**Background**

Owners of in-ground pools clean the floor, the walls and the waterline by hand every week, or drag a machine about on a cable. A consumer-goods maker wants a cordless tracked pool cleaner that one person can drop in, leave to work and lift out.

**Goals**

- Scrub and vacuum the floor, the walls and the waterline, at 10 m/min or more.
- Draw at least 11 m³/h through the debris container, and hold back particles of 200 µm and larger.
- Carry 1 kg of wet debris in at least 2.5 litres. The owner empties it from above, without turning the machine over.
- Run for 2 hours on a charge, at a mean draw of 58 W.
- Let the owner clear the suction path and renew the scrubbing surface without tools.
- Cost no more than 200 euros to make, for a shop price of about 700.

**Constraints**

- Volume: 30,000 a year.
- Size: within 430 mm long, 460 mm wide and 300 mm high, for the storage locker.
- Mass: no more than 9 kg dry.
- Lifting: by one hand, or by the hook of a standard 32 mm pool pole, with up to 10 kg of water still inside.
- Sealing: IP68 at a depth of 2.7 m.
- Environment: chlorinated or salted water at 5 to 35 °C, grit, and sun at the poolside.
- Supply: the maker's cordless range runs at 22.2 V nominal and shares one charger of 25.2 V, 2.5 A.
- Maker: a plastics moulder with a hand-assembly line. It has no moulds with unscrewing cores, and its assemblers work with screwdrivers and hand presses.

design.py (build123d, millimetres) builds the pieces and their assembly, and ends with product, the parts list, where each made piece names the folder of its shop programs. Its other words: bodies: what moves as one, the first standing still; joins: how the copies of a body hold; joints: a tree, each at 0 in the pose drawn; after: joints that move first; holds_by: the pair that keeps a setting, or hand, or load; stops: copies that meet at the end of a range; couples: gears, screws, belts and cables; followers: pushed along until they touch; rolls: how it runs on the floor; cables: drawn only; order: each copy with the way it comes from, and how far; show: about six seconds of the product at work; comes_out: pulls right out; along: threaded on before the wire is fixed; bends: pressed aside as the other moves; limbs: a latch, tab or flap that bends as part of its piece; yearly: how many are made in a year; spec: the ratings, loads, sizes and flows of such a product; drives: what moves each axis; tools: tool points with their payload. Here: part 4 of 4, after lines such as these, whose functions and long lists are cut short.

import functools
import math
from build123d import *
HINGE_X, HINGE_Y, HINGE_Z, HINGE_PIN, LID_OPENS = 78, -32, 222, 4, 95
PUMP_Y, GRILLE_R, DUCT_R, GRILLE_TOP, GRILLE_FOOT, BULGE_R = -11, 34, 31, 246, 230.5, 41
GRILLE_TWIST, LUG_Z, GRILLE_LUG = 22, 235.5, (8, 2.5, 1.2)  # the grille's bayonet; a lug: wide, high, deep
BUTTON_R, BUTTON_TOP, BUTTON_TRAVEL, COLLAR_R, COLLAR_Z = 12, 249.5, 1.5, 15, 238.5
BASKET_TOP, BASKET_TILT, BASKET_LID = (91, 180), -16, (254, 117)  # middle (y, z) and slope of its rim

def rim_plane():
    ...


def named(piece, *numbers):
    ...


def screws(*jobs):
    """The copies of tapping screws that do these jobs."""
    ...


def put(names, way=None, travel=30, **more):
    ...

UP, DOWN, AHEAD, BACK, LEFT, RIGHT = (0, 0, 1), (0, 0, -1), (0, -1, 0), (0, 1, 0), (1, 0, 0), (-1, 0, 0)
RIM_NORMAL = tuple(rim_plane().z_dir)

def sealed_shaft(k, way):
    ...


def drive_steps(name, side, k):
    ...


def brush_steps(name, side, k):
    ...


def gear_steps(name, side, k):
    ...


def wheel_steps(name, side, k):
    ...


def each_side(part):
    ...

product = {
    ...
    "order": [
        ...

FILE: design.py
        put("Lid catch-1", UP), put(screws("catch"), UP, 60), put("Ballast-1", UP, 200), put(named("Ballast screw", 1, 2), DOWN), put(named("Ballast nut", 1, 2), UP),
        {"group": "sealed box", "steps": [
            put("Motor box-1"), *each_side(drive_steps),
            put("Battery pad-1", UP, 110), put("Battery-1", UP, 110), put("Battery pad-2", UP), put("Battery clamp-1", UP, 100), put(screws("clamp"), UP), put("Gasket-1", UP),
            {"group": "cover", "steps": [
                put("Box cover-1"), put(["Bearing outer ring-1", "Bearing inner ring-1"], UP), put(["Pump motor-1", "Pump shaft-1"], DOWN, 90),  # against a tube anvil on the inner ring, in the seals' empty bore
                put(named("Screw seal", 1, 2), UP), put(named("Pump screw", 1, 2), UP), *sealed_shaft(3, UP), put("Gap filler-1", in_place="poured"),  # the lips pass the shaft's flats on a greased fitting sleeve
                put(named("Electrode", 1, 2), UP), put("Port seal-2", UP), put("Charging socket-1", UP), put("Socket nut-1", DOWN, 110), put("Port seal-1", UP), put("Button board-1", DOWN, 110), put(screws("button board"), DOWN, 110),
                put("Membrane-1", UP), put("Retainer-1", UP), put("Button-1", UP), put("Retainer-2", UP), put(screws("retainer"), UP), put("Main board-1", DOWN), put(screws("main board"), DOWN)]},
            put("@cover", UP), put(screws("cover"), UP), put("Propeller-1", UP), put("Shaft screw-3", UP), put("Flow guide-1", UP, 90), put(screws("guide"), UP), put(named("Float", 1, 2), UP)]},
        put("@sealed box", UP, 200), put("Pinion liner-1", LEFT, 45), put("Pinion liner-2", RIGHT, 45), put(screws("box"), DOWN),
        {"group": "brush", "steps": [put("Centre support-1"), put("Brush pin-1", (1, 0, 0), 45), *each_side(brush_steps)]}, put("@brush", AHEAD, 130), put(screws("support"), DOWN),
        *each_side(gear_steps),
        {"group": "basket", "steps": [  # the meshes are laid in the moulds of the basket and its lid
            put("Front mesh-1"), put(["Rear mesh-1", *named("Side mesh", 1, 2)], UP, 170), put("Basket-1", DOWN, 170), put("Intake flap-1", UP, 170), put("Flap strip-1", UP, 170), put(screws("strip"), UP),
            {"group": "basket lid", "steps": [put("Lid mesh-1"), put("Basket lid-1", RIM_NORMAL), put("Basket handle-1", RIM_NORMAL), put(screws("grip"), [-v for v in RIM_NORMAL])]},
            put("@basket lid", path=[list(rim_plane().y_dir * -4), list(rim_plane().z_dir * 30)], turn={"at": list(rim_plane().from_local_coords((0, -BASKET_LID[1] / 2, 0))), "axis": LEFT, "angle": 4})]},
        put("@basket", UP, 180),
        {"group": "top", "steps": [
            put("Shell-1"),
            {"group": "deck", "steps": [
                put("Deck-1"),
                {"group": "lid", "steps": [put("Lid-1"), put("Rear rim-1", UP, 70), put(screws("rear rim"), DOWN), put(named("Hinge arm", 1, 2), DOWN), put(screws("arms"), DOWN)]},
                put("@lid", BACK, 90), put("Hinge pin-1", (1, 0, 0), 45), put("Hinge pin-2", (-1, 0, 0), 45)]},
            put("@deck", UP, 110), put(screws("deck"), DOWN),
            {"group": "handle", "steps": [put("Handle-1"), put("Handle grip-1", DOWN), put(screws("handle grip"), DOWN)]}, put("@handle", UP, 50), put(screws("handle"), DOWN)]},
        put("@top", UP, 180), *each_side(wheel_steps), put("Port cap-1", UP),
        put("Grille-1", UP, turn={"at": [0, PUMP_Y, GRILLE_FOOT], "axis": UP, "angle": -GRILLE_TWIST}),
    ],
    "show": [
        {"move": {"button": BUTTON_TRAVEL}, "seconds": 0.3}, {"move": {"button": 0}, "light": True, "seconds": 0.3},
        {"move": {"roll": 350, "pump": 2880}, "seconds": 2, "steady": True}, {"move": {"roll": 150, "pump": 4320}, "seconds": 1.1, "steady": True},
        {"move": {"lid": LID_OPENS}, "seconds": 1}, {"move": {"basket": 170}, "seconds": 1.2},
    ],
    "spec": {"grams": 7300, "volts": 22.2, "watts": 58, "ip": 68, "run_hours": 2},
}
